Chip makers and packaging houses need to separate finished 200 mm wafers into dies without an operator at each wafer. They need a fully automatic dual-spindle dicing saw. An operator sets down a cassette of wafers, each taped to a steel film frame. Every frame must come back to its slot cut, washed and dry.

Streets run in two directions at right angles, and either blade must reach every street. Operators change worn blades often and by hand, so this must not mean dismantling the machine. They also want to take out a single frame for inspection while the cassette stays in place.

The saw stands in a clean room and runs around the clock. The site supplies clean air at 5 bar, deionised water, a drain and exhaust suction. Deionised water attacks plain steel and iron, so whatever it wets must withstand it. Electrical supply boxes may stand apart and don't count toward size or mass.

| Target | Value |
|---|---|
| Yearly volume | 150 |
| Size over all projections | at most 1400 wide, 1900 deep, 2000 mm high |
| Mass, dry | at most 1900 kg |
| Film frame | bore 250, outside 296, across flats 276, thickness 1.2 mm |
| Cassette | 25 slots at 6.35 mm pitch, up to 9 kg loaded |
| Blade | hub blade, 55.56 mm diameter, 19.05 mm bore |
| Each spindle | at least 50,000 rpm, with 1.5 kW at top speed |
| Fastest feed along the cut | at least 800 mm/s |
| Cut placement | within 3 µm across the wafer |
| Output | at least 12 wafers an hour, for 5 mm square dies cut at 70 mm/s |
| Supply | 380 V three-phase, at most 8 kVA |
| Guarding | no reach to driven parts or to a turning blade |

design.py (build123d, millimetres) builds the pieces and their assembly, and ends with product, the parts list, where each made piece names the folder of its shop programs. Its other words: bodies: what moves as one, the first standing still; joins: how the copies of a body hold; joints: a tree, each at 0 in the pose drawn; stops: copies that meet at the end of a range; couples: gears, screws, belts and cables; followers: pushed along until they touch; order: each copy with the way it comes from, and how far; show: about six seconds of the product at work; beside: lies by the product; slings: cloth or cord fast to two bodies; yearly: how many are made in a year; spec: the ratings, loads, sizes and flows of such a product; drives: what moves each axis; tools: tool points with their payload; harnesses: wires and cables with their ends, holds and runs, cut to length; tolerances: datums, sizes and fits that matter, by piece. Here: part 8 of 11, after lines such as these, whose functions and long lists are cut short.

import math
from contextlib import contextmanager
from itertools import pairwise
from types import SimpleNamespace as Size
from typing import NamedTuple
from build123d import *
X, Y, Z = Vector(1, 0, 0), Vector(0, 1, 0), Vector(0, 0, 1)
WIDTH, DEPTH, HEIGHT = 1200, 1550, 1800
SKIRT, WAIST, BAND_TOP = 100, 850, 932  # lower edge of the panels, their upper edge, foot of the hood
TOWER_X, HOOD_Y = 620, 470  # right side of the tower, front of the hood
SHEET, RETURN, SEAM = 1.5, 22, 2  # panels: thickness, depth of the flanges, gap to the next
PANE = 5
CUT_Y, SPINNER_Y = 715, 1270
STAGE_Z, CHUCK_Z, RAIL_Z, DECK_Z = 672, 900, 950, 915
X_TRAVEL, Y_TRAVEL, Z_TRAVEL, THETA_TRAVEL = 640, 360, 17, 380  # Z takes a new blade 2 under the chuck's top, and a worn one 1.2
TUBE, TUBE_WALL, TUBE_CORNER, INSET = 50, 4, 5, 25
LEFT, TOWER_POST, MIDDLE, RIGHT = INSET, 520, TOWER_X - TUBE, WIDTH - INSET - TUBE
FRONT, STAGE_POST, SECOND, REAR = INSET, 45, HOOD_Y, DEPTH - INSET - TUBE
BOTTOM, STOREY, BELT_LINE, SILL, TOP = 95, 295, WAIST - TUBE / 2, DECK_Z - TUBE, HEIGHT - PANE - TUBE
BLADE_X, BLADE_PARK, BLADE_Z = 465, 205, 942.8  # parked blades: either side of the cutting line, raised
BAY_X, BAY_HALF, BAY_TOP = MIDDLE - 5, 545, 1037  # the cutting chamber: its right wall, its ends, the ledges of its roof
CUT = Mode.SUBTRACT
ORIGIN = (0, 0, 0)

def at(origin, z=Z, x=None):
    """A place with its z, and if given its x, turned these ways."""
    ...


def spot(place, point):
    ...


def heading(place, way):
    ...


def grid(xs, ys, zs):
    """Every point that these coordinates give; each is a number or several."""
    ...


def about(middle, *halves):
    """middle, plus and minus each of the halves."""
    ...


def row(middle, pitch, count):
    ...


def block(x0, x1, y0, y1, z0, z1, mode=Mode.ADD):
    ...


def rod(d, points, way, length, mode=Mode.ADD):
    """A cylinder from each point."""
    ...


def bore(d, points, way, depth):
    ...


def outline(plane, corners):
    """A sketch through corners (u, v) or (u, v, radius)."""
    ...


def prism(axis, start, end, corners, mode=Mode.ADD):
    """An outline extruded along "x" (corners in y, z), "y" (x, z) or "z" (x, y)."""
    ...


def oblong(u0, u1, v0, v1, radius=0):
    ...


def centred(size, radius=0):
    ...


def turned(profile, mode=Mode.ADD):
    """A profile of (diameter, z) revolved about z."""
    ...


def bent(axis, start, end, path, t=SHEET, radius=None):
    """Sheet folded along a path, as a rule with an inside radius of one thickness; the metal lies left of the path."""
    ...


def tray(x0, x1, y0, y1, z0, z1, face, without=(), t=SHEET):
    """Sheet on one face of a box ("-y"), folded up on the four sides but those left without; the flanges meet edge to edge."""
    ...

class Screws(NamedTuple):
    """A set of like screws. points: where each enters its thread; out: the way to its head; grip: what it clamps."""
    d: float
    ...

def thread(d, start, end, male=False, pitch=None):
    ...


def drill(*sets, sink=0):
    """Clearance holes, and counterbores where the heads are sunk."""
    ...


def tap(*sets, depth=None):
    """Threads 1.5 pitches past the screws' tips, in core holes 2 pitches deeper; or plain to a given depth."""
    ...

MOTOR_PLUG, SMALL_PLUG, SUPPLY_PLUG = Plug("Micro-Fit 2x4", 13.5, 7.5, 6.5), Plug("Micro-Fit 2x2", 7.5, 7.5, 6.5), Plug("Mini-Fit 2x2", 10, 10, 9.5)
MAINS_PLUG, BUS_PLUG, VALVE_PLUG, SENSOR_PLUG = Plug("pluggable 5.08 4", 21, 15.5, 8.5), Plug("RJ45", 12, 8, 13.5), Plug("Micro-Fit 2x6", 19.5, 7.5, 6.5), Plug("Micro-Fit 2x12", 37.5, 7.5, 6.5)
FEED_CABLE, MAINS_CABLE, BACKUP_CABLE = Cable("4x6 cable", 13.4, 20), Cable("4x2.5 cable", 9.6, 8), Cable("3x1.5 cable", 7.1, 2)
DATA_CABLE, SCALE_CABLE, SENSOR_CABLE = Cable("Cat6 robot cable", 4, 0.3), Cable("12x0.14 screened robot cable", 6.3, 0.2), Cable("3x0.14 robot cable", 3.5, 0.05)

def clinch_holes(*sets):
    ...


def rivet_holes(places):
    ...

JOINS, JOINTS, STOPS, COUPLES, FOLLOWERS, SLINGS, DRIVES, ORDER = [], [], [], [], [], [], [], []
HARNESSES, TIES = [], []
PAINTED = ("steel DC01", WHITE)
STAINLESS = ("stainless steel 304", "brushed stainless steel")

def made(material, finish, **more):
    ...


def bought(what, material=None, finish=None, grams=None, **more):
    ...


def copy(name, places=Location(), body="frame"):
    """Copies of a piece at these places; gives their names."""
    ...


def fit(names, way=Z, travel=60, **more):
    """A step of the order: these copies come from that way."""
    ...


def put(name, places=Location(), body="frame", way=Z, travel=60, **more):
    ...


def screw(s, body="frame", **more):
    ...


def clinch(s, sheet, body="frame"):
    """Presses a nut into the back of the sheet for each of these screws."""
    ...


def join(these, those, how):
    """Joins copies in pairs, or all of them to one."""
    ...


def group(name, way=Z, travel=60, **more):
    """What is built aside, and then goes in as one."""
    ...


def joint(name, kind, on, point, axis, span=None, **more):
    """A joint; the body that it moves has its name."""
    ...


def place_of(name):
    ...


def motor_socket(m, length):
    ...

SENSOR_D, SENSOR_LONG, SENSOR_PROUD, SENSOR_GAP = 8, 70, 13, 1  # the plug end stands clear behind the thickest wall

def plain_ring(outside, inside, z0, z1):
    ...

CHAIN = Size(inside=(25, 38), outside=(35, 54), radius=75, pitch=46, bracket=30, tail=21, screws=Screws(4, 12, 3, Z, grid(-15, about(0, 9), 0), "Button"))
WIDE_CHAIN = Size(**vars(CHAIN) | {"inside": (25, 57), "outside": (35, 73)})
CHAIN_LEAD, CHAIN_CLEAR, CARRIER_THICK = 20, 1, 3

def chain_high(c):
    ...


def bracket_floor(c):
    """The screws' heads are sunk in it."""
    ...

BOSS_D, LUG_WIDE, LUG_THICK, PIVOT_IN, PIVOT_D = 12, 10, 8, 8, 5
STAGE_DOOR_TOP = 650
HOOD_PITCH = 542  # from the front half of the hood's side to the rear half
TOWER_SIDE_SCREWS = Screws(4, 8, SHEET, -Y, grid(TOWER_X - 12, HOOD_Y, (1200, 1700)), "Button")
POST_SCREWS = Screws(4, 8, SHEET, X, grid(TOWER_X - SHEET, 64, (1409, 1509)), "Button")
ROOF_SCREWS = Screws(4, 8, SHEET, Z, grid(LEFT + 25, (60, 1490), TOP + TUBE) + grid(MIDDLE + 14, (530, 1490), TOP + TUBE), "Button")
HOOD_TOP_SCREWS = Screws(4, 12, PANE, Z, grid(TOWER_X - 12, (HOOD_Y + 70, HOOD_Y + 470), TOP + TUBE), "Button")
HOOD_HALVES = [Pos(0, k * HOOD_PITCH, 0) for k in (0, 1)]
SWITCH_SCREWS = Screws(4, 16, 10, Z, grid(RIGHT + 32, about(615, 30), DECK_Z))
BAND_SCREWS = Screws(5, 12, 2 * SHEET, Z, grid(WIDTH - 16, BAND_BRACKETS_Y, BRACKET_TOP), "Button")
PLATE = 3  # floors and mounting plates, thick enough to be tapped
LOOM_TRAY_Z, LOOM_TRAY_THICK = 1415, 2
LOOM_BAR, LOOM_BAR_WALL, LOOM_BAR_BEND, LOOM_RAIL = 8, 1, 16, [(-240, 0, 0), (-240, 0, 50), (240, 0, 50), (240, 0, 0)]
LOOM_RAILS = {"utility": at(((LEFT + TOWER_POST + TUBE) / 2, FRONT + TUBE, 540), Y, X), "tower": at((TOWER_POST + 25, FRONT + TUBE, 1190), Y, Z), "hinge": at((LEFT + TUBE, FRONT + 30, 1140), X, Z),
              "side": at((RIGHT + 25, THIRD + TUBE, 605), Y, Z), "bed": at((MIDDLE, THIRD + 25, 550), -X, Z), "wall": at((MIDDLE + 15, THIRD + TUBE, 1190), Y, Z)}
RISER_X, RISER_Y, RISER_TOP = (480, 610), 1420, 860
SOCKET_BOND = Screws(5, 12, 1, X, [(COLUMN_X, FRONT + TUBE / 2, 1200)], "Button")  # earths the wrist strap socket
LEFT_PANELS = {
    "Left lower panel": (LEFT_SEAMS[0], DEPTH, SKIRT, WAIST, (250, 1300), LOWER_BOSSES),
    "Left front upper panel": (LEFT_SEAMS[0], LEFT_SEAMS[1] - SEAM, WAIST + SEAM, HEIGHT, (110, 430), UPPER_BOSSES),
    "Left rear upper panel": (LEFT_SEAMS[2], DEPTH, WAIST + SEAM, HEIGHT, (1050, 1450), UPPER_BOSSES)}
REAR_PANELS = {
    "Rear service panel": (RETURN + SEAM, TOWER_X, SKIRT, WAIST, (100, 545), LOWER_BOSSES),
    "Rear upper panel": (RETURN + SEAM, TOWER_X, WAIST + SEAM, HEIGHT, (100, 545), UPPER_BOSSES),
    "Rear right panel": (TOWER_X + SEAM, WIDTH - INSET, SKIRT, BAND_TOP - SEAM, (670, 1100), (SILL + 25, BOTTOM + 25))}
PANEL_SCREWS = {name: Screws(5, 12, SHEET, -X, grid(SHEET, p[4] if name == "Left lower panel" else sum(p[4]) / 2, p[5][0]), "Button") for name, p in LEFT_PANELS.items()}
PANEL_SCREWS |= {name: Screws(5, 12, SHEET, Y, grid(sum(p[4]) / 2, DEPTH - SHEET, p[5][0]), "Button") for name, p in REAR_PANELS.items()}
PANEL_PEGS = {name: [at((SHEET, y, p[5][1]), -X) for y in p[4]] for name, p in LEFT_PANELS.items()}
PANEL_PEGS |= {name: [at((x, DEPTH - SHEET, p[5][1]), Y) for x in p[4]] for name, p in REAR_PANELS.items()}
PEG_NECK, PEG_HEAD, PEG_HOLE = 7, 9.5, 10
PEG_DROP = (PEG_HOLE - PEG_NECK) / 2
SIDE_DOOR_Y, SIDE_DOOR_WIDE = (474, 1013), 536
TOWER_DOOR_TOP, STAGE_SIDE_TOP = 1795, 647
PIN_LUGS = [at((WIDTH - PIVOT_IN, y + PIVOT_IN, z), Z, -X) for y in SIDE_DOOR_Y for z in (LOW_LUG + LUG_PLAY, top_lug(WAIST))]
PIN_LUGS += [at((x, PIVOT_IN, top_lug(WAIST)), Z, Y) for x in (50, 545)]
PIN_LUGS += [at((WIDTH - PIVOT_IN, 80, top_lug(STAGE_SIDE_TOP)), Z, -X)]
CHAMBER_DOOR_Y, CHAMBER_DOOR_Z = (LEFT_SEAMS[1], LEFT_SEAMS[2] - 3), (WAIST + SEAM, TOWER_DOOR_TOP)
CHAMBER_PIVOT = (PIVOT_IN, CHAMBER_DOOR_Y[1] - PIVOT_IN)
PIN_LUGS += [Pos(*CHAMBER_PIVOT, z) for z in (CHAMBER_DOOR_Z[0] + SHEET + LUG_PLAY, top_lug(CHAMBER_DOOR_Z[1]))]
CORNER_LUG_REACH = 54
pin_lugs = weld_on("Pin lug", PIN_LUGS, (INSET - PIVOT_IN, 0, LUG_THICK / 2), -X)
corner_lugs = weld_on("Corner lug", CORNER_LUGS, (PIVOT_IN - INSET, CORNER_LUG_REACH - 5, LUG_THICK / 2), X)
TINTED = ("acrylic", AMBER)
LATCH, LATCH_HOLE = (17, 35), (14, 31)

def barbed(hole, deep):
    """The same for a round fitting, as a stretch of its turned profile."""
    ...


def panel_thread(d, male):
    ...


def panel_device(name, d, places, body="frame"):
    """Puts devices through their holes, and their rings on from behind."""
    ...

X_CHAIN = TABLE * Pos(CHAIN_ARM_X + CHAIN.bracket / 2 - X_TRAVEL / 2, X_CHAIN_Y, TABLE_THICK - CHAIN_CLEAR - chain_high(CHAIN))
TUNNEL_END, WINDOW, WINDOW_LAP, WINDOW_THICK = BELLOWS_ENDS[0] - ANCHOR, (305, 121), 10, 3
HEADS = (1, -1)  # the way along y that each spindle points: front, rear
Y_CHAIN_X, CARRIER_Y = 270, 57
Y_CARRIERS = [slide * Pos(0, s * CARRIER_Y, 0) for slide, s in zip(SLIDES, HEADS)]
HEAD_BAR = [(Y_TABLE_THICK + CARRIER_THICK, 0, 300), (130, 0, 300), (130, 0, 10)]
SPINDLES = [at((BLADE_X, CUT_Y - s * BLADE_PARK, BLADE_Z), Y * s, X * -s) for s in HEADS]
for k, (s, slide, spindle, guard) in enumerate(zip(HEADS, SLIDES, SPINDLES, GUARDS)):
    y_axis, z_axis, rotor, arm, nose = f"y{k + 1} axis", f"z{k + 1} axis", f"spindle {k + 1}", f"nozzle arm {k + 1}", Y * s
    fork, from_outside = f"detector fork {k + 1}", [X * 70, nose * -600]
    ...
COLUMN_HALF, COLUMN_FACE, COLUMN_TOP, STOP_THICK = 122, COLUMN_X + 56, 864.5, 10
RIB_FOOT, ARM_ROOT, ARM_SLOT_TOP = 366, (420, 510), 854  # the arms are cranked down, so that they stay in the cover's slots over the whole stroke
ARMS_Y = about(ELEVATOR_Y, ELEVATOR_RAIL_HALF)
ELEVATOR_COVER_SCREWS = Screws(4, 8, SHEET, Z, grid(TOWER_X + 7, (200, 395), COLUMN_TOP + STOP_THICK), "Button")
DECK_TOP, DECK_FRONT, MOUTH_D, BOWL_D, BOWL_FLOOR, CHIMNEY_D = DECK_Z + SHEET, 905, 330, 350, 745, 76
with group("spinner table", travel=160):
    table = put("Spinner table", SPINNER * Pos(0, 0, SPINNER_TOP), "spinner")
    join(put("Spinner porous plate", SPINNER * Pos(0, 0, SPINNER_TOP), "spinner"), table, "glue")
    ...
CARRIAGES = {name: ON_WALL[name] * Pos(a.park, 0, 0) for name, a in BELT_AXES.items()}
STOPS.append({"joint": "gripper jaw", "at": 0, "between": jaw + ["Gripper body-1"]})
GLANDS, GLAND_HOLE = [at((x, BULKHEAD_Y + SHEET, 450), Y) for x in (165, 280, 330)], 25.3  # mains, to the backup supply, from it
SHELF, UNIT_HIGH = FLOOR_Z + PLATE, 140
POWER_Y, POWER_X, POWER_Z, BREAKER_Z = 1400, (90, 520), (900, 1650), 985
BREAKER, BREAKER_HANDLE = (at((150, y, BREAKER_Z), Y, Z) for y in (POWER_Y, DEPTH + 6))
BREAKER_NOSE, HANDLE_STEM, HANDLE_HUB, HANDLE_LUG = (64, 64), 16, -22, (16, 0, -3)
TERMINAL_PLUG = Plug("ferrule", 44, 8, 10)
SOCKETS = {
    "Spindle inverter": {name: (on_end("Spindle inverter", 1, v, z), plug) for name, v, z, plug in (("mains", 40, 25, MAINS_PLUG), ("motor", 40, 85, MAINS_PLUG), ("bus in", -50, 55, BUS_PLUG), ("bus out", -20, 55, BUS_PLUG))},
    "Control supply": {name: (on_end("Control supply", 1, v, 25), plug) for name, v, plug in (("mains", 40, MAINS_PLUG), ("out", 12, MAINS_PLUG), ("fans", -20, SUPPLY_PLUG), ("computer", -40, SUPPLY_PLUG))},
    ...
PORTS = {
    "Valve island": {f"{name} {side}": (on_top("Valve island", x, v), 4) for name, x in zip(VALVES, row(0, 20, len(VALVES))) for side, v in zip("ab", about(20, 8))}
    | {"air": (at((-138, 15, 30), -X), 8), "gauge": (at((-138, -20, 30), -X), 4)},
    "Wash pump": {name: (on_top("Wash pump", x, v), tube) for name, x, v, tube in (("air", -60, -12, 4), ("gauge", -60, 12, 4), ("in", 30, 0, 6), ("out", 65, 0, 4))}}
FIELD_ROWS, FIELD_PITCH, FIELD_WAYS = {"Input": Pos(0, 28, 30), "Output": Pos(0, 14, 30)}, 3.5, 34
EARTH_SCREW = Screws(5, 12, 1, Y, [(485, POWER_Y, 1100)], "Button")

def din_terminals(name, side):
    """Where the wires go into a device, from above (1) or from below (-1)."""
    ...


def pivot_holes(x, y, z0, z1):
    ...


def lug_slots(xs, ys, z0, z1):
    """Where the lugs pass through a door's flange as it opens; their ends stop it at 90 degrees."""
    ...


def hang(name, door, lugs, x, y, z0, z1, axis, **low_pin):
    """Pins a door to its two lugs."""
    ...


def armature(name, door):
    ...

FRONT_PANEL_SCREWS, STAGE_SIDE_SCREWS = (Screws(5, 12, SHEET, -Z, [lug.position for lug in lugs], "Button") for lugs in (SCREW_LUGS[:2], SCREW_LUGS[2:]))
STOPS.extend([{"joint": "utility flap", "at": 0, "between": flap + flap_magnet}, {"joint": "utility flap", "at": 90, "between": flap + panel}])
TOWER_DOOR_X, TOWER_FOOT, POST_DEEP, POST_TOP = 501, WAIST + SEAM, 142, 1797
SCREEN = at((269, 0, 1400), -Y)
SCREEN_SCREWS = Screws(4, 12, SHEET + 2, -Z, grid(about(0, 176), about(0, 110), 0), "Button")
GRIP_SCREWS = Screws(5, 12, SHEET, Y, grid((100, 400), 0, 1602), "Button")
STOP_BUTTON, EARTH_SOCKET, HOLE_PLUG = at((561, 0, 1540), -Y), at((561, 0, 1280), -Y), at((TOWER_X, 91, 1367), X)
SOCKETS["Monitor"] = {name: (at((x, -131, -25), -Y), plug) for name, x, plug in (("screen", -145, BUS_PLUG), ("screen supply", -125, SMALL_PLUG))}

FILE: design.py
@made(*STAINLESS)
def make_post_cover():
    left = TOWER_DOOR_X + SEAM
    with BuildPart() as part:
        bent("z", TOWER_FOOT, POST_TOP, [(left, RETURN), (left, 0), (TOWER_X, 0), (TOWER_X, POST_DEEP), (TOWER_X - RETURN, POST_DEEP)])
        for place, d in ((STOP_BUTTON, 22.3), (EARTH_SOCKET, 10), (HOLE_PLUG, 19)):
            bore(d, place.position, heading(place, -Z), SHEET)
        drill(POST_SCREWS)
    return part.part


@bought("emergency stop button 22 mm, 40 mm head, short body, 2 NC", "pa6", "#d8283c plastic", 40, threads=panel_thread(22, True))
def make_stop_button():
    with BuildPart() as part:
        turned([(0, -20), (22, -20), (22, 1), (29, 1), (29, 20), (40, 20), (40, 39, 6), (0, 39)])
    return part.part


@bought("yellow ground 60 for a 22 mm emergency stop button", "pa6", "#e8cf1c plastic", 3)
def make_stop_button_ground():
    return plain_ring(60, 22.3, 0, 1)


@bought("wrist strap socket 4 mm, snaps into 1.5 sheet", "brass and pa6", "black plastic", 5)
def make_earth_socket():
    with BuildPart() as part:
        turned([(0, -18), *barbed(10, 18), (14, 0), (14, 3), (4, 3), (4, -14), (0, -14)])
    return part.part


@bought("hole plug 19, head 24", "pa6", "#d9dbd6 plastic", 2)
def make_blanking_plug():
    with BuildPart() as part:
        turned([(0, -1), (16, -1), (16, -8), *barbed(19, 8), (24, 0), (24, 6, 2), (0, 6)])
    return part.part


@made(*PAINTED)
def make_tower_side_panel():
    with BuildPart() as part:
        tray(TOWER_X - RETURN, TOWER_X, POST_DEEP, HOOD_Y, 878, HEIGHT, "+x")
        drill(TOWER_SIDE_SCREWS)
    return part.part


@made(*PAINTED)
def make_roof():
    left, right, post = RETURN + 1, HOOD_TOP_X - 1, TOWER_X - 4
    with BuildPart() as part:
        prism("z", TOP + TUBE, TOP + TUBE + SHEET, [(left, FRONT), (TOWER_DOOR_X + 6, FRONT), (TOWER_DOOR_X + 6, 4), (post, 4), (post, POST_DEEP - 4), (right, POST_DEEP - 4), (right, DEPTH - left), (left, DEPTH - left)])
        drill(ROOF_SCREWS)
    return part.part


screw(SOCKET_BOND)
put("Tower side panel", travel=950)
screw(TOWER_SIDE_SCREWS, path=[Y * -30, X * -40, Z * 700])
with group("post cover", X, 200):
    post = put("Post cover")
    put("Stop button ground", STOP_BUTTON, way=-Y)
    panel_device("Stop button", 22, [STOP_BUTTON])
    join(put("Earth socket", EARTH_SOCKET, way=-Y) + put("Blanking plug", HOLE_PLUG, way=X), post, "snap")
screw(POST_SCREWS)
with group("tower door", -Y, 100):
    door = put("Tower door", body="tower door")
    armature("tower door", door)
    fit(copy("Monitor", SCREEN, "tower door") + copy("Monitor screen", SCREEN, "tower door"), Y)
    put("Screen bezel", SCREEN, "tower door", -Y)
    screw(SCREEN_SCREWS.on(SCREEN), "tower door")
    put("Door grip", body="tower door", way=-Y)
    screw(GRIP_SCREWS, "tower door")
    join(put("Card holder", body="tower door", way=-Y) + put("Strap hook", body="tower door", way=-Y), door, "glue")
hang("tower door", door, corner_lugs[2:], PIVOT_IN, PIVOT_IN, TOWER_FOOT, TOWER_DOOR_TOP, -Z, path=[Z * 20, Y * 20, X * -50])

# ---------------------------------------------------------------- panels round the stage and along the right side
STAGE_DOOR_X, TRIM_DEEP, TRIM_TOP, STAGE_SIDE_Y = TOWER_X + SEAM, 32, 676, (42, HOOD_Y + SHEET)
STAGE_LATCH = at((681, 0, 581), -Y)
SIDE_DOORS = [Pos(0, y, 0) for y in SIDE_DOOR_Y]
SIDE_LATCH = at((WIDTH, 493, 777), X)
TRIM_RIVETS = [at(p, -Z) for p in grid((760, 1100), 13, STAGE_DOOR_TOP - SHEET)]
SIDE_TRIM_THICK = 8
SIDE_TRIM_SCREWS = Screws(3, 8, SHEET, -Z, grid(WIDTH - 6, (130, 400), STAGE_SIDE_TOP), "Button")
BAND_LOCK = at((WIDTH, 1071, 894), X)


def latch_hole(place):
    with Locations(place):
        Box(*LATCH_HOLE, 10, mode=CUT)


@made(*PAINTED)
def make_stage_door():
    with BuildPart() as part:
        tray(STAGE_DOOR_X, WIDTH, 0, RETURN, SKIRT, STAGE_DOOR_TOP, "-y")
        block(WIDTH - SHEET, WIDTH, RETURN, 38, SKIRT + 2, STAGE_DOOR_TOP - 2)
        lug_slots((WIDTH - 5, WIDTH), (2 * SHEET, 40), SKIRT, STAGE_DOOR_TOP)
        pivot_holes(WIDTH - PIVOT_IN, PIVOT_IN, SKIRT, STAGE_DOOR_TOP)
        latch_hole(STAGE_LATCH)
        rivet_holes(TRIM_RIVETS)
    return part.part


@made(*STAINLESS)
def make_front_trim():
    with BuildPart() as part:
        tray(STAGE_DOOR_X + 1, WIDTH, 0, TRIM_DEEP, STAGE_DOOR_TOP, TRIM_TOP, "-y")
        prism("z", TRIM_TOP - SHEET, TRIM_TOP, oblong(*about(700, 11), 15, 27, 1), CUT)
        rivet_holes(TRIM_RIVETS)
        bore(8, (WIDTH - PIVOT_IN, PIVOT_IN, STAGE_DOOR_TOP), Z, SHEET)
    return part.part


@made(*PAINTED)
def make_stage_side_panel():
    with BuildPart() as part:
        tray(WIDTH - RETURN, WIDTH, *STAGE_SIDE_Y, SKIRT, STAGE_SIDE_TOP, "+x", ["-y"])
        block(WIDTH - RETURN, WIDTH, 0, 66, STAGE_SIDE_TOP - 2 * SHEET, STAGE_SIDE_TOP, CUT)  # for the door's lug
        pivot_holes(*PIN_LUGS[6].position, STAGE_SIDE_TOP)
        drill(STAGE_SIDE_SCREWS, SIDE_TRIM_SCREWS)
    return part.part


@made(*STAINLESS)
def make_side_trim():
    with BuildPart() as part:
        block(WIDTH - SIDE_TRIM_THICK - 1, WIDTH, STAGE_SIDE_Y[0] + 1, STAGE_SIDE_Y[1], STAGE_SIDE_TOP, TRIM_TOP - 2)
        chamfer(part.edges().group_by(Axis.Z)[-1], 1)
        block(RIGHT, WIDTH, 0, 66, STAGE_SIDE_TOP, STAGE_DOOR_TOP - 1, CUT)
        tap(SIDE_TRIM_SCREWS)
    return part.part


@made(*STAINLESS)
def make_elevator_cover():
    top = COLUMN_TOP + STOP_THICK + SHEET
    with BuildPart() as part:
        tray(TOWER_X + 0.5, 686, TRIM_DEEP + 1, HOOD_Y - SEAM, STAGE_Z, top, "+x", ["-z"])
        for y in ARMS_Y:
            prism("x", 680, 690, oblong(*about(y, 6.5), STAGE_Z - 5, ARM_SLOT_TOP, 2), CUT)
        drill(ELEVATOR_COVER_SCREWS)
    return part.part


@made(*PAINTED)
def make_side_door():
    with BuildPart() as part:
        tray(WIDTH - RETURN, WIDTH, 0, SIDE_DOOR_WIDE, SKIRT, WAIST, "+x")
        lug_slots((WIDTH - INSET, WIDTH - 2 * SHEET), (0, 5), SKIRT, WAIST)
        pivot_holes(WIDTH - PIVOT_IN, PIVOT_IN, SKIRT, WAIST)
        latch_hole(SIDE_LATCH)
    return part.part


@made(*STAINLESS)
def make_band():
    with BuildPart() as part:
        tray(WIDTH - RETURN - 1, WIDTH, HOOD_Y, DEPTH, WAIST + SEAM, BAND_TOP, "+x")
        bore(16.2, BAND_LOCK.position, -X, SHEET)
        drill(BAND_SCREWS)
    return part.part


@bought("key switch 16 mm that asks for the hood doors, 24 V", "zinc alloy", "black paint", 30, threads=panel_thread(16, True))
def make_hood_key_switch():
    with BuildPart() as part:
        turned([(0, -22), (16, -22), (16, 0), (28, 0), (26, 3), (13, 3), (13, 2), (0, 2)])
        block(-0.8, 0.8, -4, 4, -6, 3, CUT)
    return part.part


put("Elevator cover", travel=220)
screw(ELEVATOR_COVER_SCREWS)
put("Stage side panel", way=X)
join(put("Dowel pin", Pos(WIDTH - PIVOT_IN, PIN_LUGS[6].position.Y, STAGE_SIDE_TOP - 10), travel=12), pin_lugs[6:7], "press")
screw(STAGE_SIDE_SCREWS)
put("Side trim")
screw(SIDE_TRIM_SCREWS)
with group("stage door", -Y):
    door = put("Stage door", body="stage door")
    armature("stage door", door)
join(put("Flush latch", STAGE_LATCH, "stage door", -Y), door, "snap")
hang("stage door", door, corner_lugs[:2], WIDTH - PIVOT_IN, PIVOT_IN, SKIRT, STAGE_DOOR_TOP, Z)
put("Front trim", body="stage door")
put("Rivet", TRIM_RIVETS, "stage door", -Z, 8)
for k, kind in enumerate(("front side door", "rear side door")):
    with group(kind, X):
        door = put("Side door", SIDE_DOORS[k], kind)
        armature(kind, door)
    join(put("Flush latch", SIDE_DOORS[k] * SIDE_LATCH, kind, X), door, "snap")
    hang(kind, door, pin_lugs[2 * k:2 * k + 2], WIDTH - PIVOT_IN, SIDE_DOOR_Y[k] + PIVOT_IN, SKIRT, WAIST, -Z)
with group("band", X):
    put("Band")
    panel_device("Hood key switch", 16, [BAND_LOCK])

# ---------------------------------------------------------------- amber hood: two cemented halves on door frames; sizes are those of the front half
HOOD_X, HOOD_SEAM, HOOD_TOP_X = WIDTH - PANE, HOOD_Y + HOOD_PITCH - 4, TOWER_X - 24
HOOD_DOOR_Y, HOOD_DOOR_Z, DOOR_FRAME_TOP = (530, 953), (936, 1628), 1660
DOOR_FRAME_SCREWS = Screws(4, 12, PANE, X, grid(HOOD_X, HOOD_Y + 32, (1110, 1540)), "Button")
HINGE_HALF, HINGE_LEAF, HINGE_PEG, HINGE_KNUCKLE, HINGE_PIN = 17, 3, 3, 3.6, 2
HINGE_GAP, HINGE_NOTCH, HINGE_REACH = 3, 9, 23  # from the door's edge, which is the axis: to the pane, to the notch's floor, to the leaf's end
HINGES = [Pos(WIDTH, HOOD_DOOR_Y[1] - HINGE_GAP, z) for z in (993, 1567)]
FIXED_LEAF_SCREWS = Screws(3, 8, SHEET, -X, [(-PANE, -4, -11)], "Button")
DOOR_LEAF_SCREWS = Screws(3, 8, PANE, -X, [(0, -17, -11)], "Button")
HANDLE = Pos(WIDTH, 615, 960)
HANDLE_SCREWS = Screws(4, 20, PANE + 3, -X, grid(0, about(0, 42), 0))
HINGE = "let-in hinge 34 x 26 for a pane door, with a stop at 90 degrees; each leaf is tapped from behind, and has a locating peg"
DOOR_SWITCH = "coded safety door switch on a foot, with guard locking by a 500 N holding magnet, latches with 30 N when released, 24 V 3 W, 2 channels"


def hinge_pegs(s):
    """A leaf's peg lies as far above its middle as its screw below."""
    return s._replace(points=[(x, y, -z) for x, y, z in s.points])


@made(*TINTED)
def make_hood_front_pane():
    edge = RAIL_Z + 10
    with BuildPart() as part:
        prism("y", HOOD_Y, HOOD_Y + PANE, [(TOWER_X + 0.5, edge), (1176, edge, 10), (1176, BAND_TOP), (HOOD_X, BAND_TOP), (HOOD_X, HEIGHT - PANE), (TOWER_X + 0.5, HEIGHT - PANE)])
    return part.part


@made(*TINTED)
def make_hood_rear_pane():
    with BuildPart() as part:
        block(TOWER_X + 0.5, HOOD_X, DEPTH - PANE, DEPTH, BAND_TOP, HEIGHT - PANE)
    return part.part


@made(*TINTED)
def make_hood_side_pane():
    with BuildPart() as part:
        block(HOOD_X, WIDTH, HOOD_Y, HOOD_SEAM, BAND_TOP, HEIGHT - PANE)
        prism("x", HOOD_X, WIDTH, oblong(HOOD_DOOR_Y[0] - 1, HOOD_DOOR_Y[1] + 1, WAIST, HOOD_DOOR_Z[1] + 1, 2), CUT)
        drill(DOOR_FRAME_SCREWS)
    return part.part


@made(*TINTED)
def make_hood_top_pane():
    with BuildPart() as part:
        block(HOOD_TOP_X, WIDTH, HOOD_Y, HOOD_SEAM, HEIGHT - PANE, HEIGHT)
        drill(HOOD_TOP_SCREWS)
    return part.part


@made(*TINTED)
def make_hood_door():
    with BuildPart() as part:
        prism("x", HOOD_X, WIDTH, oblong(HOOD_DOOR_Y[0] + 1, HOOD_DOOR_Y[1] - HINGE_GAP, HOOD_DOOR_Z[0], HOOD_DOOR_Z[1] - 1, 1))
        for _, y, z in (hinge.position for hinge in HINGES):
            prism("x", HOOD_X, WIDTH, oblong(*about(y, HINGE_NOTCH), *about(z, HINGE_HALF + 0.5), 1), CUT)
        drill(DOOR_LEAF_SCREWS.on(*HINGES), hinge_pegs(DOOR_LEAF_SCREWS).on(*HINGES), HANDLE_SCREWS.on(HANDLE))
    return part.part


@made(*STAINLESS)
def make_hood_door_frame():
    with BuildPart() as part:
        tray(HOOD_X - 20, HOOD_X, HOOD_Y + 6, HOOD_SEAM - 6, BAND_TOP, DOOR_FRAME_TOP, "+x")
        prism("x", HOOD_X - SHEET, HOOD_X, oblong(HOOD_DOOR_Y[0] + 8, HOOD_DOOR_Y[1] - 8, HOOD_DOOR_Z[0] + 8, HOOD_DOOR_Z[1] - 8, 3), CUT)
        for _, y, z in (hinge.position for hinge in HINGES):  # a tab behind each hinge
            prism("x", HOOD_X - SHEET, HOOD_X, oblong(y - HINGE_REACH - 10, y, *about(z, HINGE_HALF + 1), 2))
        drill(BAND_SCREWS, FIXED_LEAF_SCREWS.on(*HINGES), hinge_pegs(FIXED_LEAF_SCREWS).on(*HINGES))
        bore(8, DOOR_LEAF_SCREWS.on(*HINGES).points, -X, PANE + SHEET)  # room for the screws' heads
        clinch_holes(DOOR_FRAME_SCREWS)
    return part.part


@bought(HINGE, "stainless steel", "stainless steel", 19, threads=FIXED_LEAF_SCREWS.threads(7))
def make_hinge_fixed_leaf():  # it stands on the frame, in a notch of the door
    front, rear, half = 0.5 - HINGE_NOTCH, HINGE_GAP - 0.2, HINGE_KNUCKLE / 2
    with BuildPart() as part:
        prism("z", *about(0, HINGE_HALF), [(-PANE, front), (HINGE_LEAF, front, 2), (HINGE_LEAF, rear, 0.8), (-PANE, rear)])
        block(-half - 0.1, HINGE_LEAF, front, half, -6, 6.1, CUT)
        prism("y", 0, rear, [(0, -HINGE_HALF - 4), (2 * HINGE_LEAF, -HINGE_HALF - 4, 0.5), (2 * HINGE_LEAF, -HINGE_HALF), (HINGE_LEAF, 5 - HINGE_HALF), (0, 5 - HINGE_HALF)])  # the open door bears on this
        rod(HINGE_PIN, (0, 0, -6), Z, 12.1)
        rod(HINGE_PEG, hinge_pegs(FIXED_LEAF_SCREWS).points, -X, SHEET)
        bore(FIXED_LEAF_SCREWS.d, FIXED_LEAF_SCREWS.points, X, 7)
    return part.part


@bought(HINGE, "stainless steel", "black paint", 13, threads=DOOR_LEAF_SCREWS.threads(HINGE_LEAF))
def make_hinge_door_leaf():
    with BuildPart() as part:
        prism("x", 0, HINGE_LEAF, oblong(-HINGE_REACH, -HINGE_NOTCH - 2, *about(0, HINGE_HALF), 1.5))
        block(0, HINGE_KNUCKLE / 2, -HINGE_NOTCH - 2, 0, -6, 6)
        rod(HINGE_KNUCKLE, (0, 0, -6), Z, 12)
        Hole(HINGE_PIN / 2 + 0.05)
        rod(HINGE_PEG, hinge_pegs(DOOR_LEAF_SCREWS).points, -X, PANE - 1)
        tap(DOOR_LEAF_SCREWS, depth=HINGE_LEAF)
    return part.part


@bought("bridge handle 100, tapped M4 at 84", "pa6", "black plastic", 28, threads=HANDLE_SCREWS.threads(14))
def make_door_handle():
    with BuildPart() as part:
        prism("z", -8, 8, [(0, -52), (34, -50, 14), (34, 50, 14), (0, 52), (0, 34), (22, 34, 6), (22, -34, 6), (0, -34)])
        tap(HANDLE_SCREWS, depth=14)
    return part.part


@bought(DOOR_SWITCH, "pbt and steel", "black plastic", 230)
def make_door_switch():
    foot, face = DECK_TOP, HOOD_X - 8
    with BuildPart() as part:
        prism("y", *about(HANDLE.position.Y, 45), [(RIGHT + 24, foot), (RIGHT + 49, foot), (RIGHT + 49, 948), (face, 948), (face, 972), (RIGHT + 40, 972), (RIGHT + 40, DECK_Z + 10), (RIGHT + 24, DECK_Z + 10)])
        drill(SWITCH_SCREWS)
    return part.part


@bought("coded target with armature plate for the safety door switches", "pbt and steel", "black plastic", 50)
def make_door_switch_target():
    with BuildPart() as part:
        block(-PANE - 8, -PANE, -50, 50, -10, 10)
        drill(HANDLE_SCREWS, sink=8)
    return part.part


switches = put("Door switch", HOOD_HALVES)
screw(SWITCH_SCREWS.on(*HOOD_HALVES))
for k, (half, end) in enumerate(zip(HOOD_HALVES, ("front", "rear"))):
    kind, hinges = f"{end} hood door", [half * hinge for hinge in HINGES]
    with group(f"{end} hood", path=[Z * 0.4, X * 700]):
        side = put("Hood side pane", half)
        pane, top = put(f"Hood {end} pane", way=-X), put("Hood top pane", half)
        join(side + pane + side, top + top + pane, "glue")
        clinch(DOOR_FRAME_SCREWS.on(half), put("Hood door frame", half, way=-X))
        screw(DOOR_FRAME_SCREWS.on(half))
        door = put("Hood door", half, kind, X)
        for hinge in hinges:
            leaves = fit(copy("Hinge fixed leaf", hinge) + copy("Hinge door leaf", hinge, kind), X)
        screw(FIXED_LEAF_SCREWS.on(*hinges))
        screw(DOOR_LEAF_SCREWS.on(*hinges), kind)
        put("Door handle", half * HANDLE, kind, X)
        put("Door switch target", half * HANDLE, kind, -X)
        screw(HANDLE_SCREWS.on(half * HANDLE), kind)
    screw(HOOD_TOP_SCREWS.on(half))
    screw(BAND_SCREWS._replace(points=BAND_SCREWS.points[2 * k:2 * k + 2]), path=[Z * 20, X * -40, Y * -1200])
    joint(kind, "hinge", "frame", spot(hinges[0], (0, 0, 286)), Z, [0, 90], holds_by="hand")
    STOPS.extend([{"joint": kind, "at": 0, "between": door + [f"Hood door frame-{k + 1}"]}, {"joint": kind, "at": 90, "between": door + leaves[:1]}])

# ---------------------------------------------------------------- left and rear panels
CHAMBER_LATCH = at((0, CHAMBER_DOOR_Y[0] + 43, 1100), -X)
CHAMBER_WINDOW, SERVICE_OPENING = (720, 860, 890, 1000), (62, 420, 385, 740)


def panel_holes(name):
    s = PANEL_SCREWS[name]
    drill(s)
    bore(PEG_HOLE, [peg.position - Z * PEG_DROP for peg in PANEL_PEGS[name]], s.out, SHEET)


def left_panel(name, at_door=False):
    y0, y1, z0, z1 = LEFT_PANELS[name][:4]
    with BuildPart() as part:
        tray(0, RETURN, y0, y1, z0, z1, "-x", ["-y"] * at_door)
        if at_door:  # the tower door's lugs pass here
            block(0, RETURN, y0, PIVOT_IN + CORNER_LUG_REACH + SEAM, z0, z0 + 2 * SHEET, CUT)
        panel_holes(name)
    return part.part


def rear_panel(name, opening=None, handle=None):
    x0, x1, z0, z1 = REAR_PANELS[name][:4]
    with BuildPart() as part:
        tray(x0, x1, DEPTH - RETURN, DEPTH, z0, z1, "+y")
        block(HOOD_TOP_X - 1, x1, DEPTH - RETURN, DEPTH, HEIGHT - PANE - SEAM, HEIGHT, CUT)  # the hood's top lies over it
        if opening:
            prism("y", DEPTH - SHEET, DEPTH, oblong(*opening, 40), CUT)
        if handle:
            extrude(outline(Plane(handle), centred([v + 2 * SEAM for v in BREAKER_NOSE], 7)), amount=-RETURN, mode=CUT)
        panel_holes(name)
    return part.part


@made(*PAINTED)
def make_left_lower_panel():
    return left_panel("Left lower panel")


@made(*PAINTED)
def make_left_front_upper_panel():
    return left_panel("Left front upper panel", at_door=True)


@made(*STAINLESS)
def make_chamber_panel():  # the door for changing blades
    with BuildPart() as part:
        tray(0, RETURN - LOOM_TRAY_THICK, *CHAMBER_DOOR_Y, *CHAMBER_DOOR_Z, "-x")
        prism("x", 0, SHEET, oblong(*CHAMBER_WINDOW, 3), CUT)
        lug_slots((2 * SHEET, INSET), (CHAMBER_DOOR_Y[1] - 5, CHAMBER_DOOR_Y[1]), *CHAMBER_DOOR_Z)
        pivot_holes(*CHAMBER_PIVOT, *CHAMBER_DOOR_Z)
        latch_hole(CHAMBER_LATCH)
    return part.part


@made(*PAINTED)
def make_left_rear_upper_panel():
    return left_panel("Left rear upper panel")


@made(*PAINTED)
def make_rear_service_panel():
    return rear_panel("Rear service panel", SERVICE_OPENING)


@made(*PAINTED)
def make_rear_upper_panel():
    return rear_panel("Rear upper panel", handle=BREAKER_HANDLE)


@made(*PAINTED)
def make_rear_right_panel():
    return rear_panel("Rear right panel")

with group("chamber door", -X):
    door = put("Chamber panel", body="chamber door")
    join(put("Window pane", at((SHEET, sum(CHAMBER_WINDOW[:2]) / 2, CHAMBER_WINDOW[2] + WINDOW[1] / 2), X), "chamber door", X), door, "glue")
    armature("chamber door", door)
join(put("Flush latch", CHAMBER_LATCH, "chamber door", -X), door, "snap")
hang("chamber door", door, pin_lugs[7:], *CHAMBER_PIVOT, *CHAMBER_DOOR_Z, -Z)
put("Roof")
screw(ROOF_SCREWS)
for kind, s in PANEL_SCREWS.items():
    put(kind, path=[Z * PEG_DROP, s.out * 200])
    screw(s)
BREAKER_UNIT = ["Breaker handle-1", "Main breaker-1"]
joint("main breaker", "hinge", "frame", BREAKER_HANDLE.position, Y, [0, 90], holds_by=BREAKER_UNIT)
STOPS.extend({"joint": "main breaker", "at": angle, "between": BREAKER_UNIT} for angle in (0, 90))

# ---------------------------------------------------------------- transformer and backup supply, on the floor behind
TRANSFORMER, TRANSFORMER_SIZE = Pos(440, 1710, 0), (480, 230, 400)
BACKUP, BACKUP_SIZE = Pos(870, 1716, 0), (300, 320, 495)
EYE_SHANK = 13


def eye_seats(size):
    return Screws(8, EYE_SHANK, 0, Z, grid(about(0, size[0] / 2 - 20), about(0, size[1] / 2 - 38), size[2]))


def floor_case(size):
    long, wide, high = size
    prism("z", 12, high - 14, centred((long - 3, wide - 3), 3))
    prism("z", high - 14, high, centred(size, 3))  # lid
    for x in about(0, long / 2 - 40):
        block(*about(x, 20), *about(0, wide / 2 - 4), 0, 12)


@bought("cased transformer 3 phase 380 to 200 V, 7 kVA", "steel and copper", "#c9cac1 paint", 55000, threads=eye_seats(TRANSFORMER_SIZE).threads(EYE_SHANK + 3))
def make_transformer():
    long, wide, high = TRANSFORMER_SIZE
    with BuildPart() as part:
        floor_case(TRANSFORMER_SIZE)
        tap(eye_seats(TRANSFORMER_SIZE), depth=EYE_SHANK + 3)
        prism("x", -long / 2, 25 - long / 2, oblong(-20, 93, high - 140, high - 58, 2), CUT)  # terminals
        block(-long / 2 - 4, 2 - long / 2, -20, 93, high - 58, high - 56)  # drip lip
        rod(8, (1.5 - long / 2, 28 - wide / 2, high - 25), -X, 2.5)
        rod(8, grid(1.5 - long / 2, about(0, wide / 2 - 12), (high - 26, 40)), -X, 2.5)
        bore(7, grid(about(5, 33), wide / 2 - 23, high), -Z, 4)
    return part.part


@bought("cased backup supply 200 V, 3 kVA, fan cooled, with a 10 A outlet breaker and four lifting eyes", "steel and cells", "#c9cac1 paint", 45000)
def make_backup_supply():
    (long, wide, high), eye = BACKUP_SIZE, lifting_eye()
    with BuildPart() as part:
        floor_case(BACKUP_SIZE)
        with Locations(*grid(-long / 2, row(0, 5, 44), row(high - 123, 50, 3))):
            Box(12, 2.5, 36, mode=CUT)
        rod(8, grid(about(0, long / 2 - 25), 0, high), Z, 2.5)
        with Locations(*eye_seats(BACKUP_SIZE).points):
            add(eye)
    return part.part


def lifting_eye():
    with BuildPart() as part:
        turned([(0, -EYE_SHANK), (8, -EYE_SHANK), (8, 0), (20, 0), (20, 3), (13, 7), (0, 7)])
        with Locations(at((0, 0, 18.5), X)):
            Torus(14, 4)
    return part.part


@bought("lifting eye M8, 140 kg, painted", "steel", "#a3202c paint", 60, threads=[thread(8, ORIGIN, (0, 0, -EYE_SHANK), True)])
def make_lifting_eye():
    return lifting_eye()


BESIDE = put("Transformer", TRANSFORMER, way=Y) + put("Lifting eye", [TRANSFORMER * Pos(p) for p in eye_seats(TRANSFORMER_SIZE).points], travel=20) + put("Backup supply", BACKUP, way=Y)


# ---------------------------------------------------------------- looms and hoses
# the cut list: each loom's free lengths from hold to hold, in the order of its runs
CUT_LENGTHS = {
    "Plate wiring": [170, 125, 135, 135, 190, 170, 175, 300, 90, 210, 285, 65],
    "Power loom": [140, 155, 155, 155, 135, 135, 270, 145, 145, 145, 230, 165, 165, 255, 195, 160, 155, 155, 155, 516, 375, 375, 125, 516, 410, 375, 125, 210,
        175, 345, 285, 170, 180, 170, 320, 170, 305, 240, 185, 355, 20, 205, 75, 19, 103, 265, 355, 20, 255, 75, 19, 110, 265, 110, 180, 740, 103, 465, 300,
        305, 510, 550, 145, 585, 656, 480, 165, 155, 255, 235, 220],
    "Handling loom": [130, 145, 165, 145, 155, 220, 140, 200, 120, 155, 108, 560, 375],
    "Signal loom": [135, 130, 140, 135, 145, 95, 160, 93, 105, 270, 145, 145, 145, 235, 165, 165, 210, 195, 160, 155, 155, 155, 516, 350, 415, 125, 516, 380,
        415, 125, 350, 125, 115, 100, 90, 465, 565, 145, 145, 135, 390, 155, 155, 105, 460, 290, 260, 155, 70, 90, 115, 110, 145, 170, 140, 115, 185, 125, 155,
        170, 205, 235, 175, 205, 235, 180, 200, 285, 285, 140, 420, 435, 405, 210, 150, 120, 130, 210, 145, 150, 205, 205, 130, 270, 115, 160, 180, 185, 105,
        285, 180, 180, 340, 350, 365, 365, 190, 175, 200, 180, 335, 170, 615, 205, 95, 85, 78, 275, 125, 225, 195, 380, 400, 190, 160, 205, 170, 230, 205, 245,
        195, 310, 415, 415, 310, 415, 415, 656, 460, 295, 47, 505, 615, 290, 370, 280, 85, 630, 215, 70, 70, 540, 540, 185, 120, 155, 145, 460, 285, 150, 540],
    "Head hoses": [250, 285, 155, 155, 155, 516, 330, 470, 125, 516, 360, 470, 125, 380, 420, 130, 170, 205, 350, 285, 375, 370, 565, 565, 105, 135, 390, 305,
        370, 375, 565, 565, 87, 265, 145],
    "Air hoses": [73, 80, 70, 165, 125, 125, 135, 145, 105, 510, 85, 95, 190, 105, 95, 320, 145, 145, 145, 450, 75, 455, 190, 190, 535, 437, 200, 85, 85, 175,
        110, 345, 133, 69, 90, 200, 90, 105, 437, 255, 85, 85, 175, 165, 30, 80, 410, 210, 130, 175, 130, 125, 656, 345, 160, 115, 160, 95, 175, 220, 160, 355,
        430, 135, 115, 105, 245, 135, 115, 105, 230, 250, 85, 575, 145, 190, 115, 165, 85, 150, 80, 165, 110, 190, 105, 215, 140, 135, 125, 240, 240, 205, 380,
        245, 185, 210, 185, 210, 77, 120],
    "Supply hoses": [200, 410, 420, 155, 155, 600, 525, 370, 465, 220, 275, 730, 255, 245],
    "Frame sensor lead": [78, 79, 113, 120, 36, 480, 130, 155, 150, 155, 475, 155, 295],
    "Works supply": [470], "Mains feed": [300, 31, 565], "Backup feed": [830, 570], "Backup return": [730, 600], "Earth bond": [110], "Drive feed 1": [195],
    "Drive feed 2": [155], "Output ribbon": [282], "Input ribbon": [346], "Air inlet hose": [340], "Water inlet hose": [425], "Wash hose": [440],
    "Clamp hose 1": [125], "Clamp hose 2": [125], "Clamp hose 3": [125], "Clamp hose 4": [125], "Cup hose 1": [150], "Cup hose 2": [150], "Cup hose 3": [150],
    "Cup hose 4": [150], "Cup hose 5": [150], "Cup hose 6": [150], "Cup hose 7": [150], "Cup hose 8": [150], "Jaw hose": [442, 36, 116, 115, 100]}
HOSE_LANE, SIGNAL_LANE, POWER_LANE = -1, 0, 1  # side by side on the tray and in the chains
TRAY_PITCH, Y_CHAIN_PITCH, X_CHAIN_PITCH = 30, 18, 12
SIGNAL_X, POWER_LOOM_X, WASH_LEAD_X, AIR_RISER_X, AIR_X = 500, 535, 565, 592, 672  # along the floors and up the riser
PLATE_FRONT = POWER_Y - PLATE
MAINS = (("L1", "brown"), ("L2", "black"), ("L3", "grey"), ("PE", "green-yellow"))
SINGLE_PHASE = (("L", "brown"), ("N", "blue"), MAINS[3])


def stretches(loom):
    """Each pair of stops that follow each other on a run."""
    return [pair for r in loom["runs"] for pair in pairwise(v for v in r["via"] if isinstance(v, str))]


def way_through(loom, start, goal, before=None):
    """The stretches between two ends."""
    for pair in stretches(loom):
        if start in pair and before not in pair:
            onward = pair[pair[0] == start]
            rest = [] if onward == goal else way_through(loom, onward, goal, start)
            if rest is not None:
                return [pair] + rest


@contextmanager
def harness(name, after="@rear hood"):
    """A loom. Once its cables are known, each tie holds the middle of its bundle half a diameter off what it lies on."""
    loom, first, across = {"name": name, "after": after, "ends": {}, "holds": {}, "runs": [], "wires": [], "cables": []}, len(TIES), {}
    HARNESSES.append(loom)
    yield
    for c in loom["cables"]:
        for pair in way_through(loom, c["from"], c["to"]):
            across.setdefault(pair, []).append(c.get("d", 0))
    for t in TIES[first:]:
        d = max(sum(ds) if len(ds) < 3 else 1.2 * math.hypot(*ds) for pair, ds in across.items() if t.name in pair)
        loom["holds"][t.name]["at"] = t.point + t.off * d / 2
    for r in loom["runs"]:
        if r.keys() == {"via"} and any(len(across.get(pair, ())) > 3 for pair in stretches({"runs": [r]})):
            r["cover"] = "ties"


def end(on, what, by, place, **more):
    """Where a loom ends on a copy; the place, in the piece's frame, looks out along its z."""
    name, place = f"{on} {what}", place_of(on) * place
    HARNESSES[-1]["ends"][name] = {"on": on, "by": by, "at": place.position, "out": heading(place, Z), "row": heading(place, X), **more}
    return name


def plugged(on, what):
    place, kind = SOCKETS[on.rsplit("-", 1)[0]][what]
    return end(on, what, kind.name, place, **({"pitch": 11} if kind is TERMINAL_PLUG else {"keyed": "numbered sleeve", "fitted_in_place": kind in (MAINS_PLUG, SENSOR_PLUG)}))


def motor_end(on, m, length):
    return end(on, "plug", MOTOR_PLUG.name, motor_socket(m, length))


def lead(on, point, out):
    return end(on, "lead", "lead", at(point, out))


def home_end(number):
    return end(f"Home sensor-{number}", "plug", "M8 3", at((0, 0, SENSOR_PROUD - SENSOR_LONG), -Z))


def fitting(on, what, place=None, **more):
    return end(on, what, "fitting", place or PORTS[on.rsplit("-", 1)[0]][what][0], **more)


def terminals(on, side, first, count):
    """Neighbouring terminals of a device on the rail, above (1) or below (-1)."""
    points = [Vector(p) for p in din_terminals(on.rsplit("-", 1)[0], side)]
    middle = (points[first - 1] + points[first + count - 2]) / 2
    return end(on, f"{'upper' if side > 0 else 'lower'} {first}", "ferrule", at(middle, Y * -side), pitch=points[1].X - points[0].X)


def board_end(board, ref, **more):
    HARNESSES[-1]["ends"][f"{board} {ref}"] = {"board": f"{board} board-1", "ref": ref, "keyed": "numbered sleeve", **more}
    return f"{board} {ref}"


def field_inputs(what, pins):
    """These terminals of the field module's input row."""
    xs = {str(pin): row(0, FIELD_PITCH, FIELD_WAYS)[pin - 1] for pin in pins}
    middle, place = (min(xs.values()) + max(xs.values())) / 2, place_of("Field terminals-1") * FIELD_ROWS["Input"]
    return end("Field terminals-1", what, "spring", FIELD_ROWS["Input"] * Pos(middle, 0, 0), pins={pin: spot(place, (x, 0, 0)) for pin, x in xs.items()})


def hold(point, along, **by):
    """A breakout, or with by a piece that grips the bundle."""
    holds = HARNESSES[-1]["holds"]
    holds[f"h{len(holds) + 1}"] = {"at": Vector(point), "along": along, **by}
    return f"h{len(holds)}"


def ties(on, points, along, off, **more):
    """Cable ties where a bundle lies on a copy; off is the way from the copy to the bundle."""
    TIES.extend(Size(name=hold(p, along, tie=on, **more), on=on, point=Vector(p), along=along, off=off) for p in points)
    return [t.name for t in TIES[-len(points):]]


def stuck(on, points, along, off):
    """Adhesive strips that hold a sensor's lead on a sheet or tube which may have no holes."""
    return [hold(Vector(p) + off * SENSOR_CABLE.d * 0.75, along, by="tape", on=on) for p in points]


def through_eye(eye):
    """Both ends of a hole in the push-pull's carriage that grips a line: front, then rear."""
    return [hold(spot(CARRIAGES["push-pull"], eye) + Y * y, Y, by="Arm carriage-1") for y in about(0, 18)]


def on_floor(xs, ys, along):
    points = grid(xs, ys, SHELF)
    return ties("Left floor-1" if points[0][0] < TOWER_X else "Right floor-1", points, along, Z)


def on_riser(x, zs=(370, 510, 650, 790)):
    return ties("Loom riser-1", grid(x, RISER_Y, zs), Z, -Y)


def on_plate(xs, zs, along):
    return ties("Power plate-1", grid(xs, PLATE_FRONT, zs), along, -Y)


def on_rail(name, stations, off):
    """Ties on a loom rail, so far along from its middle."""
    place = LOOM_RAILS[name]
    points = [spot(place, (u, 0, LOOM_RAIL[1][2])) + off * LOOM_BAR / 2 for u in stations]
    return ties(f"Loom rail-{list(LOOM_RAILS).index(name) + 1}", points, heading(place, X), off)


def run(*via, **more):
    """A way through ends, holds and points; gives its last stop."""
    loom, steps = HARNESSES[-1], []
    lengths = iter(CUT_LENGTHS.get(loom["name"], ())[len(stretches(loom)):])
    for step in via[:-1]:
        steps += [step, next(lengths, 0)] if isinstance(step, str) else [step]
    loom["runs"].append({"via": steps + [via[-1]], **more})
    return via[-1]


def cable(kind, a, b, *cores):
    """cores: net, pin, pin, colour."""
    rating = {"cores": [[net, str(i), str(j), colour, kind.amps * (net != "PE")] for net, i, j, colour in cores]} if cores else {"amps": kind.amps}
    HARNESSES[-1]["cables"].append({"kind": kind.kind, "d": kind.d, "from": a, "to": b, **rating})


def straight(*nets):
    return [(net, pin, pin, colour) for pin, (net, colour) in enumerate(nets, 1)]


def wires(size, amps, a, b, *cores):
    HARNESSES[-1]["wires"].extend([net, f"{a}.{i}", f"{b}.{j}", f"{size} {colour}", amps * (net != "PE")] for net, i, j, colour in cores)


def through_chain(name, c, travel, carrier, across=0):
    """Lays a bundle through a drag chain; gives its ties on the fixed bracket and under the carrier."""
    place = place_of(name)
    fixed = ties(name, [spot(place, (5 - c.bracket, across, bracket_floor(c)))], heading(place, X), Z)
    under = spot(place, (travel / 2 - c.tail - 7, across, chain_high(c) + CHAIN_CLEAR))
    moving = [hold(under - Z * 6, Y, by=carrier)] if "clip" in carrier else ties(carrier, [under], heading(place, X), -Z, after=carrier)
    run(*fixed, spot(place, (travel / 2 + CHAIN_LEAD + c.radius, across, chain_high(c) / 2)), *moving, chain=True)
    return fixed + moving


def to_table(lane, start):
    """From the floor through the X chain; gives the tie on the table."""
    across = (0, 1, -1)[lane + 1] * X_CHAIN_PITCH
    fixed, moving = through_chain("X drag chain-1", CHAIN, X_TRAVEL, "X chain arm-1", across)
    run(start, spot(X_CHAIN, (-110, across, -80)), fixed)
    return moving


def fanned(k, x):
    """The hoses on the open side of head k bow out, each in a lane of its own, so that none is caught among the other lines as the head goes down."""
    return [(BLADE_X + x + 22, SPINDLES[k - 1].position.Y - HEADS[k - 1] * 150, 1145)] * (x > 0)


def to_heads(lane, start):
    """Along the tray, through both Y chains and down the heads' bars; gives the ties on the tray, and each head's on its carrier and bar."""
    z, x, heads = LOOM_TRAY_Z + lane * TRAY_PITCH, Y_CHAIN_X + lane * Y_CHAIN_PITCH, []
    on_tray = ties("Loom tray-1", grid(LEFT, (1280, 1130, 980, 830), z), Y, X)
    run(start, *on_tray)
    for k, (s, carrier) in enumerate(zip(HEADS, Y_CARRIERS), 1):
        fixed, moving = through_chain(f"Y drag chain-{k}", WIDE_CHAIN, Y_TRAVEL, f"Y chain carrier-{k}", s * lane * Y_CHAIN_PITCH)
        side = (X, Y * s, -X)[lane + 1]
        on_bar = ties(f"Head loom bar-{k}", [spot(carrier, (HEAD_BAR[1][0], 0, up)) + side * LOOM_BAR / 2 for up in (150, 30)], Z, side)
        run(on_tray[-1], (170, CUT_Y + 10 * s, z), fixed)
        run(moving, (x + 85, carrier.position.Y + s * (105 - lane * Y_CHAIN_PITCH), 1530), spot(carrier, (125 - lane * 15, s * 45, 250)), *on_bar)
        heads.append((moving, *on_bar))
    return on_tray, heads


def in_roof(k, x, back):
    """Where a line passes the slot in head k's roof: from the spindle's axis, and so far from the blade the way the spindle points, negative behind it."""
    return BLADE_X + x, SPINDLES[k - 1].position.Y + HEADS[k - 1] * back, BAY_TOP + 10


def transformer_end(what, under_lid):
    return end("Transformer-1", what, "ferrule", at((25 - TRANSFORMER_SIZE[0] / 2, 30, TRANSFORMER_SIZE[2] - under_lid), -X), pitch=11)


with harness("Works supply", "Transformer-1"):
    HARNESSES[-1]["ends"]["Mains"] = {"by": "open", "at": (60, 1870, 14), "out": -Y}
    primary = run("Mains", (60, 1760, 50), (70, 1735, 170), (130, 1740, 265), transformer_end("in", 124), cover="conduit 17")
    cable(FEED_CABLE._replace(amps=11), "Mains", primary, *straight(*[(f"MAINS {net}", colour) for net, colour in MAINS[:3]], MAINS[3]))

with harness("Mains feed", "Transformer-1"):
    source = transformer_end("out", 80)
    conduit_end = run(source, (130, 1705, 350), (160, 1620, 445), hold(spot(GLANDS[0], (0, 0, 47)), Y), cover="conduit 17")
    gland = hold(spot(GLANDS[0], (0, 0, 16)), Y, by="Supply gland-1")
    cable(FEED_CABLE, source, run(conduit_end, gland, (215, 1430, 560), (200, 1435, 760), plugged("Main breaker-1", "in")), *straight(*MAINS))

for k, (kind, z, unit, terminal, way) in enumerate((("feed", 40, "Backup breaker-1", "feed out", (310, 1440, 760)), ("return", 90, "Main breaker-1", "backup in", (200, 1400, 730))), 1):
    with harness(f"Backup {kind}", "Backup supply-1"):
        x, outside = GLANDS[k].position.X, end("Backup supply-1", kind, "screw", at((1.5 - BACKUP_SIZE[0] / 2, -135, z), -X))
        gland = run(outside, (x + 130, 1581, z), (x, 1581, z + 130), (x, 1581, 410), hold(spot(GLANDS[k], (0, 0, 16)), Y, by=f"Backup gland-{k}"))
        cable(BACKUP_CABLE, outside, run(gland, (x, 1440, 510), way, plugged(unit, terminal)), *straight(*SINGLE_PHASE))

with harness("Earth bond", "@post cover"):
    tag = end("Earth socket-1", "tag", "lead", at((5, 0, -14), X))
    wires("0.75 mm2", 0, tag, run(tag, (590, 25, 1275), (578, 50, 1240), end("Frame tall post-2", "earth", "ring M5", place_of("Frame tall post-2").inverse() * at(SOCKET_BOND.points[0], Z, X))), ("PE", 1, 1, "green-yellow"))

with harness("Plate wiring", "Terminal row-1"):
    breaker, filtered, feed = plugged("Main breaker-1", "out"), plugged("Mains filter-1", "out"), terminals("Terminal row-1", -1, 1, 4)
    stud = end("Power plate-1", "earth", "ring M5", at(EARTH_SCREW.points[0], Z, Y))
    wires("6 mm2", 20, breaker, run(breaker, (200, 1430, 1110), plugged("Mains filter-1", "in")), *straight(*MAINS))
    wires("6 mm2", 20, filtered, run(filtered, terminals("Contactor-1", -1, 1, 3)), *straight(*MAINS[:3]))
    for a, b, z in ((terminals("Contactor-1", 1, 1, 3), terminals("Contactor-2", 1, 1, 3), 1320), (terminals("Contactor-2", -1, 1, 3), feed, 1135)):
        wires("6 mm2", 20, a, run(a, (265 if z > 1220 else 320, 1450, z), b), *straight(*MAINS[:3]))
    wires("6 mm2", 0, filtered, run(filtered, (310, 1425, 1110), feed), *straight(*MAINS)[3:])
    ahead, tap_off, tap_earth = terminals("Contactor-1", -1, 1, 3), plugged("Backup breaker-1", "feed in"), terminals("Terminal row-1", -1, 8, 1)
    wires("4 mm2", 2, ahead, run(ahead, (290, 1455, 1110), tap_off), *straight(*MAINS[:2]))
    wires("4 mm2", 0, tap_earth, run(tap_earth, tap_off), ("PE", 1, 3, "green-yellow"))
    backed_up = plugged("Main breaker-1", "backup out")
    wires("1.5 mm2", 2, backed_up, run(backed_up, *grid((185, 340), 1410, 1095), plugged("Backup breaker-1", "return in")), *straight(*SINGLE_PHASE))
    earth = terminals("Terminal row-1", -1, 24, 1)
    wires("6 mm2", 0, earth, run(earth, stud), ("PE", 1, 1, "green-yellow"))
    for k in (1, 2):
        contact = terminals("Safety relay-1", 1, 5 - 2 * k, 2)
        wires("0.75 mm2", 0.3, contact, run(contact, (185 + 20 * k, 1490, 1310 + 20 * k), terminals(f"Contactor-{k}", 1, 4, 2)), *straight((f"COIL{k}", "blue"), ("GND", "white")))
    link = terminals("Safety relay-1", 1, 7, 2)
    wires("0.75 mm2", 1, link, run(link, (163, 1470, 1300), terminals("Safety relay-2", 1, 1, 2)), *straight(("+24V", "blue"), ("GND", "white")))
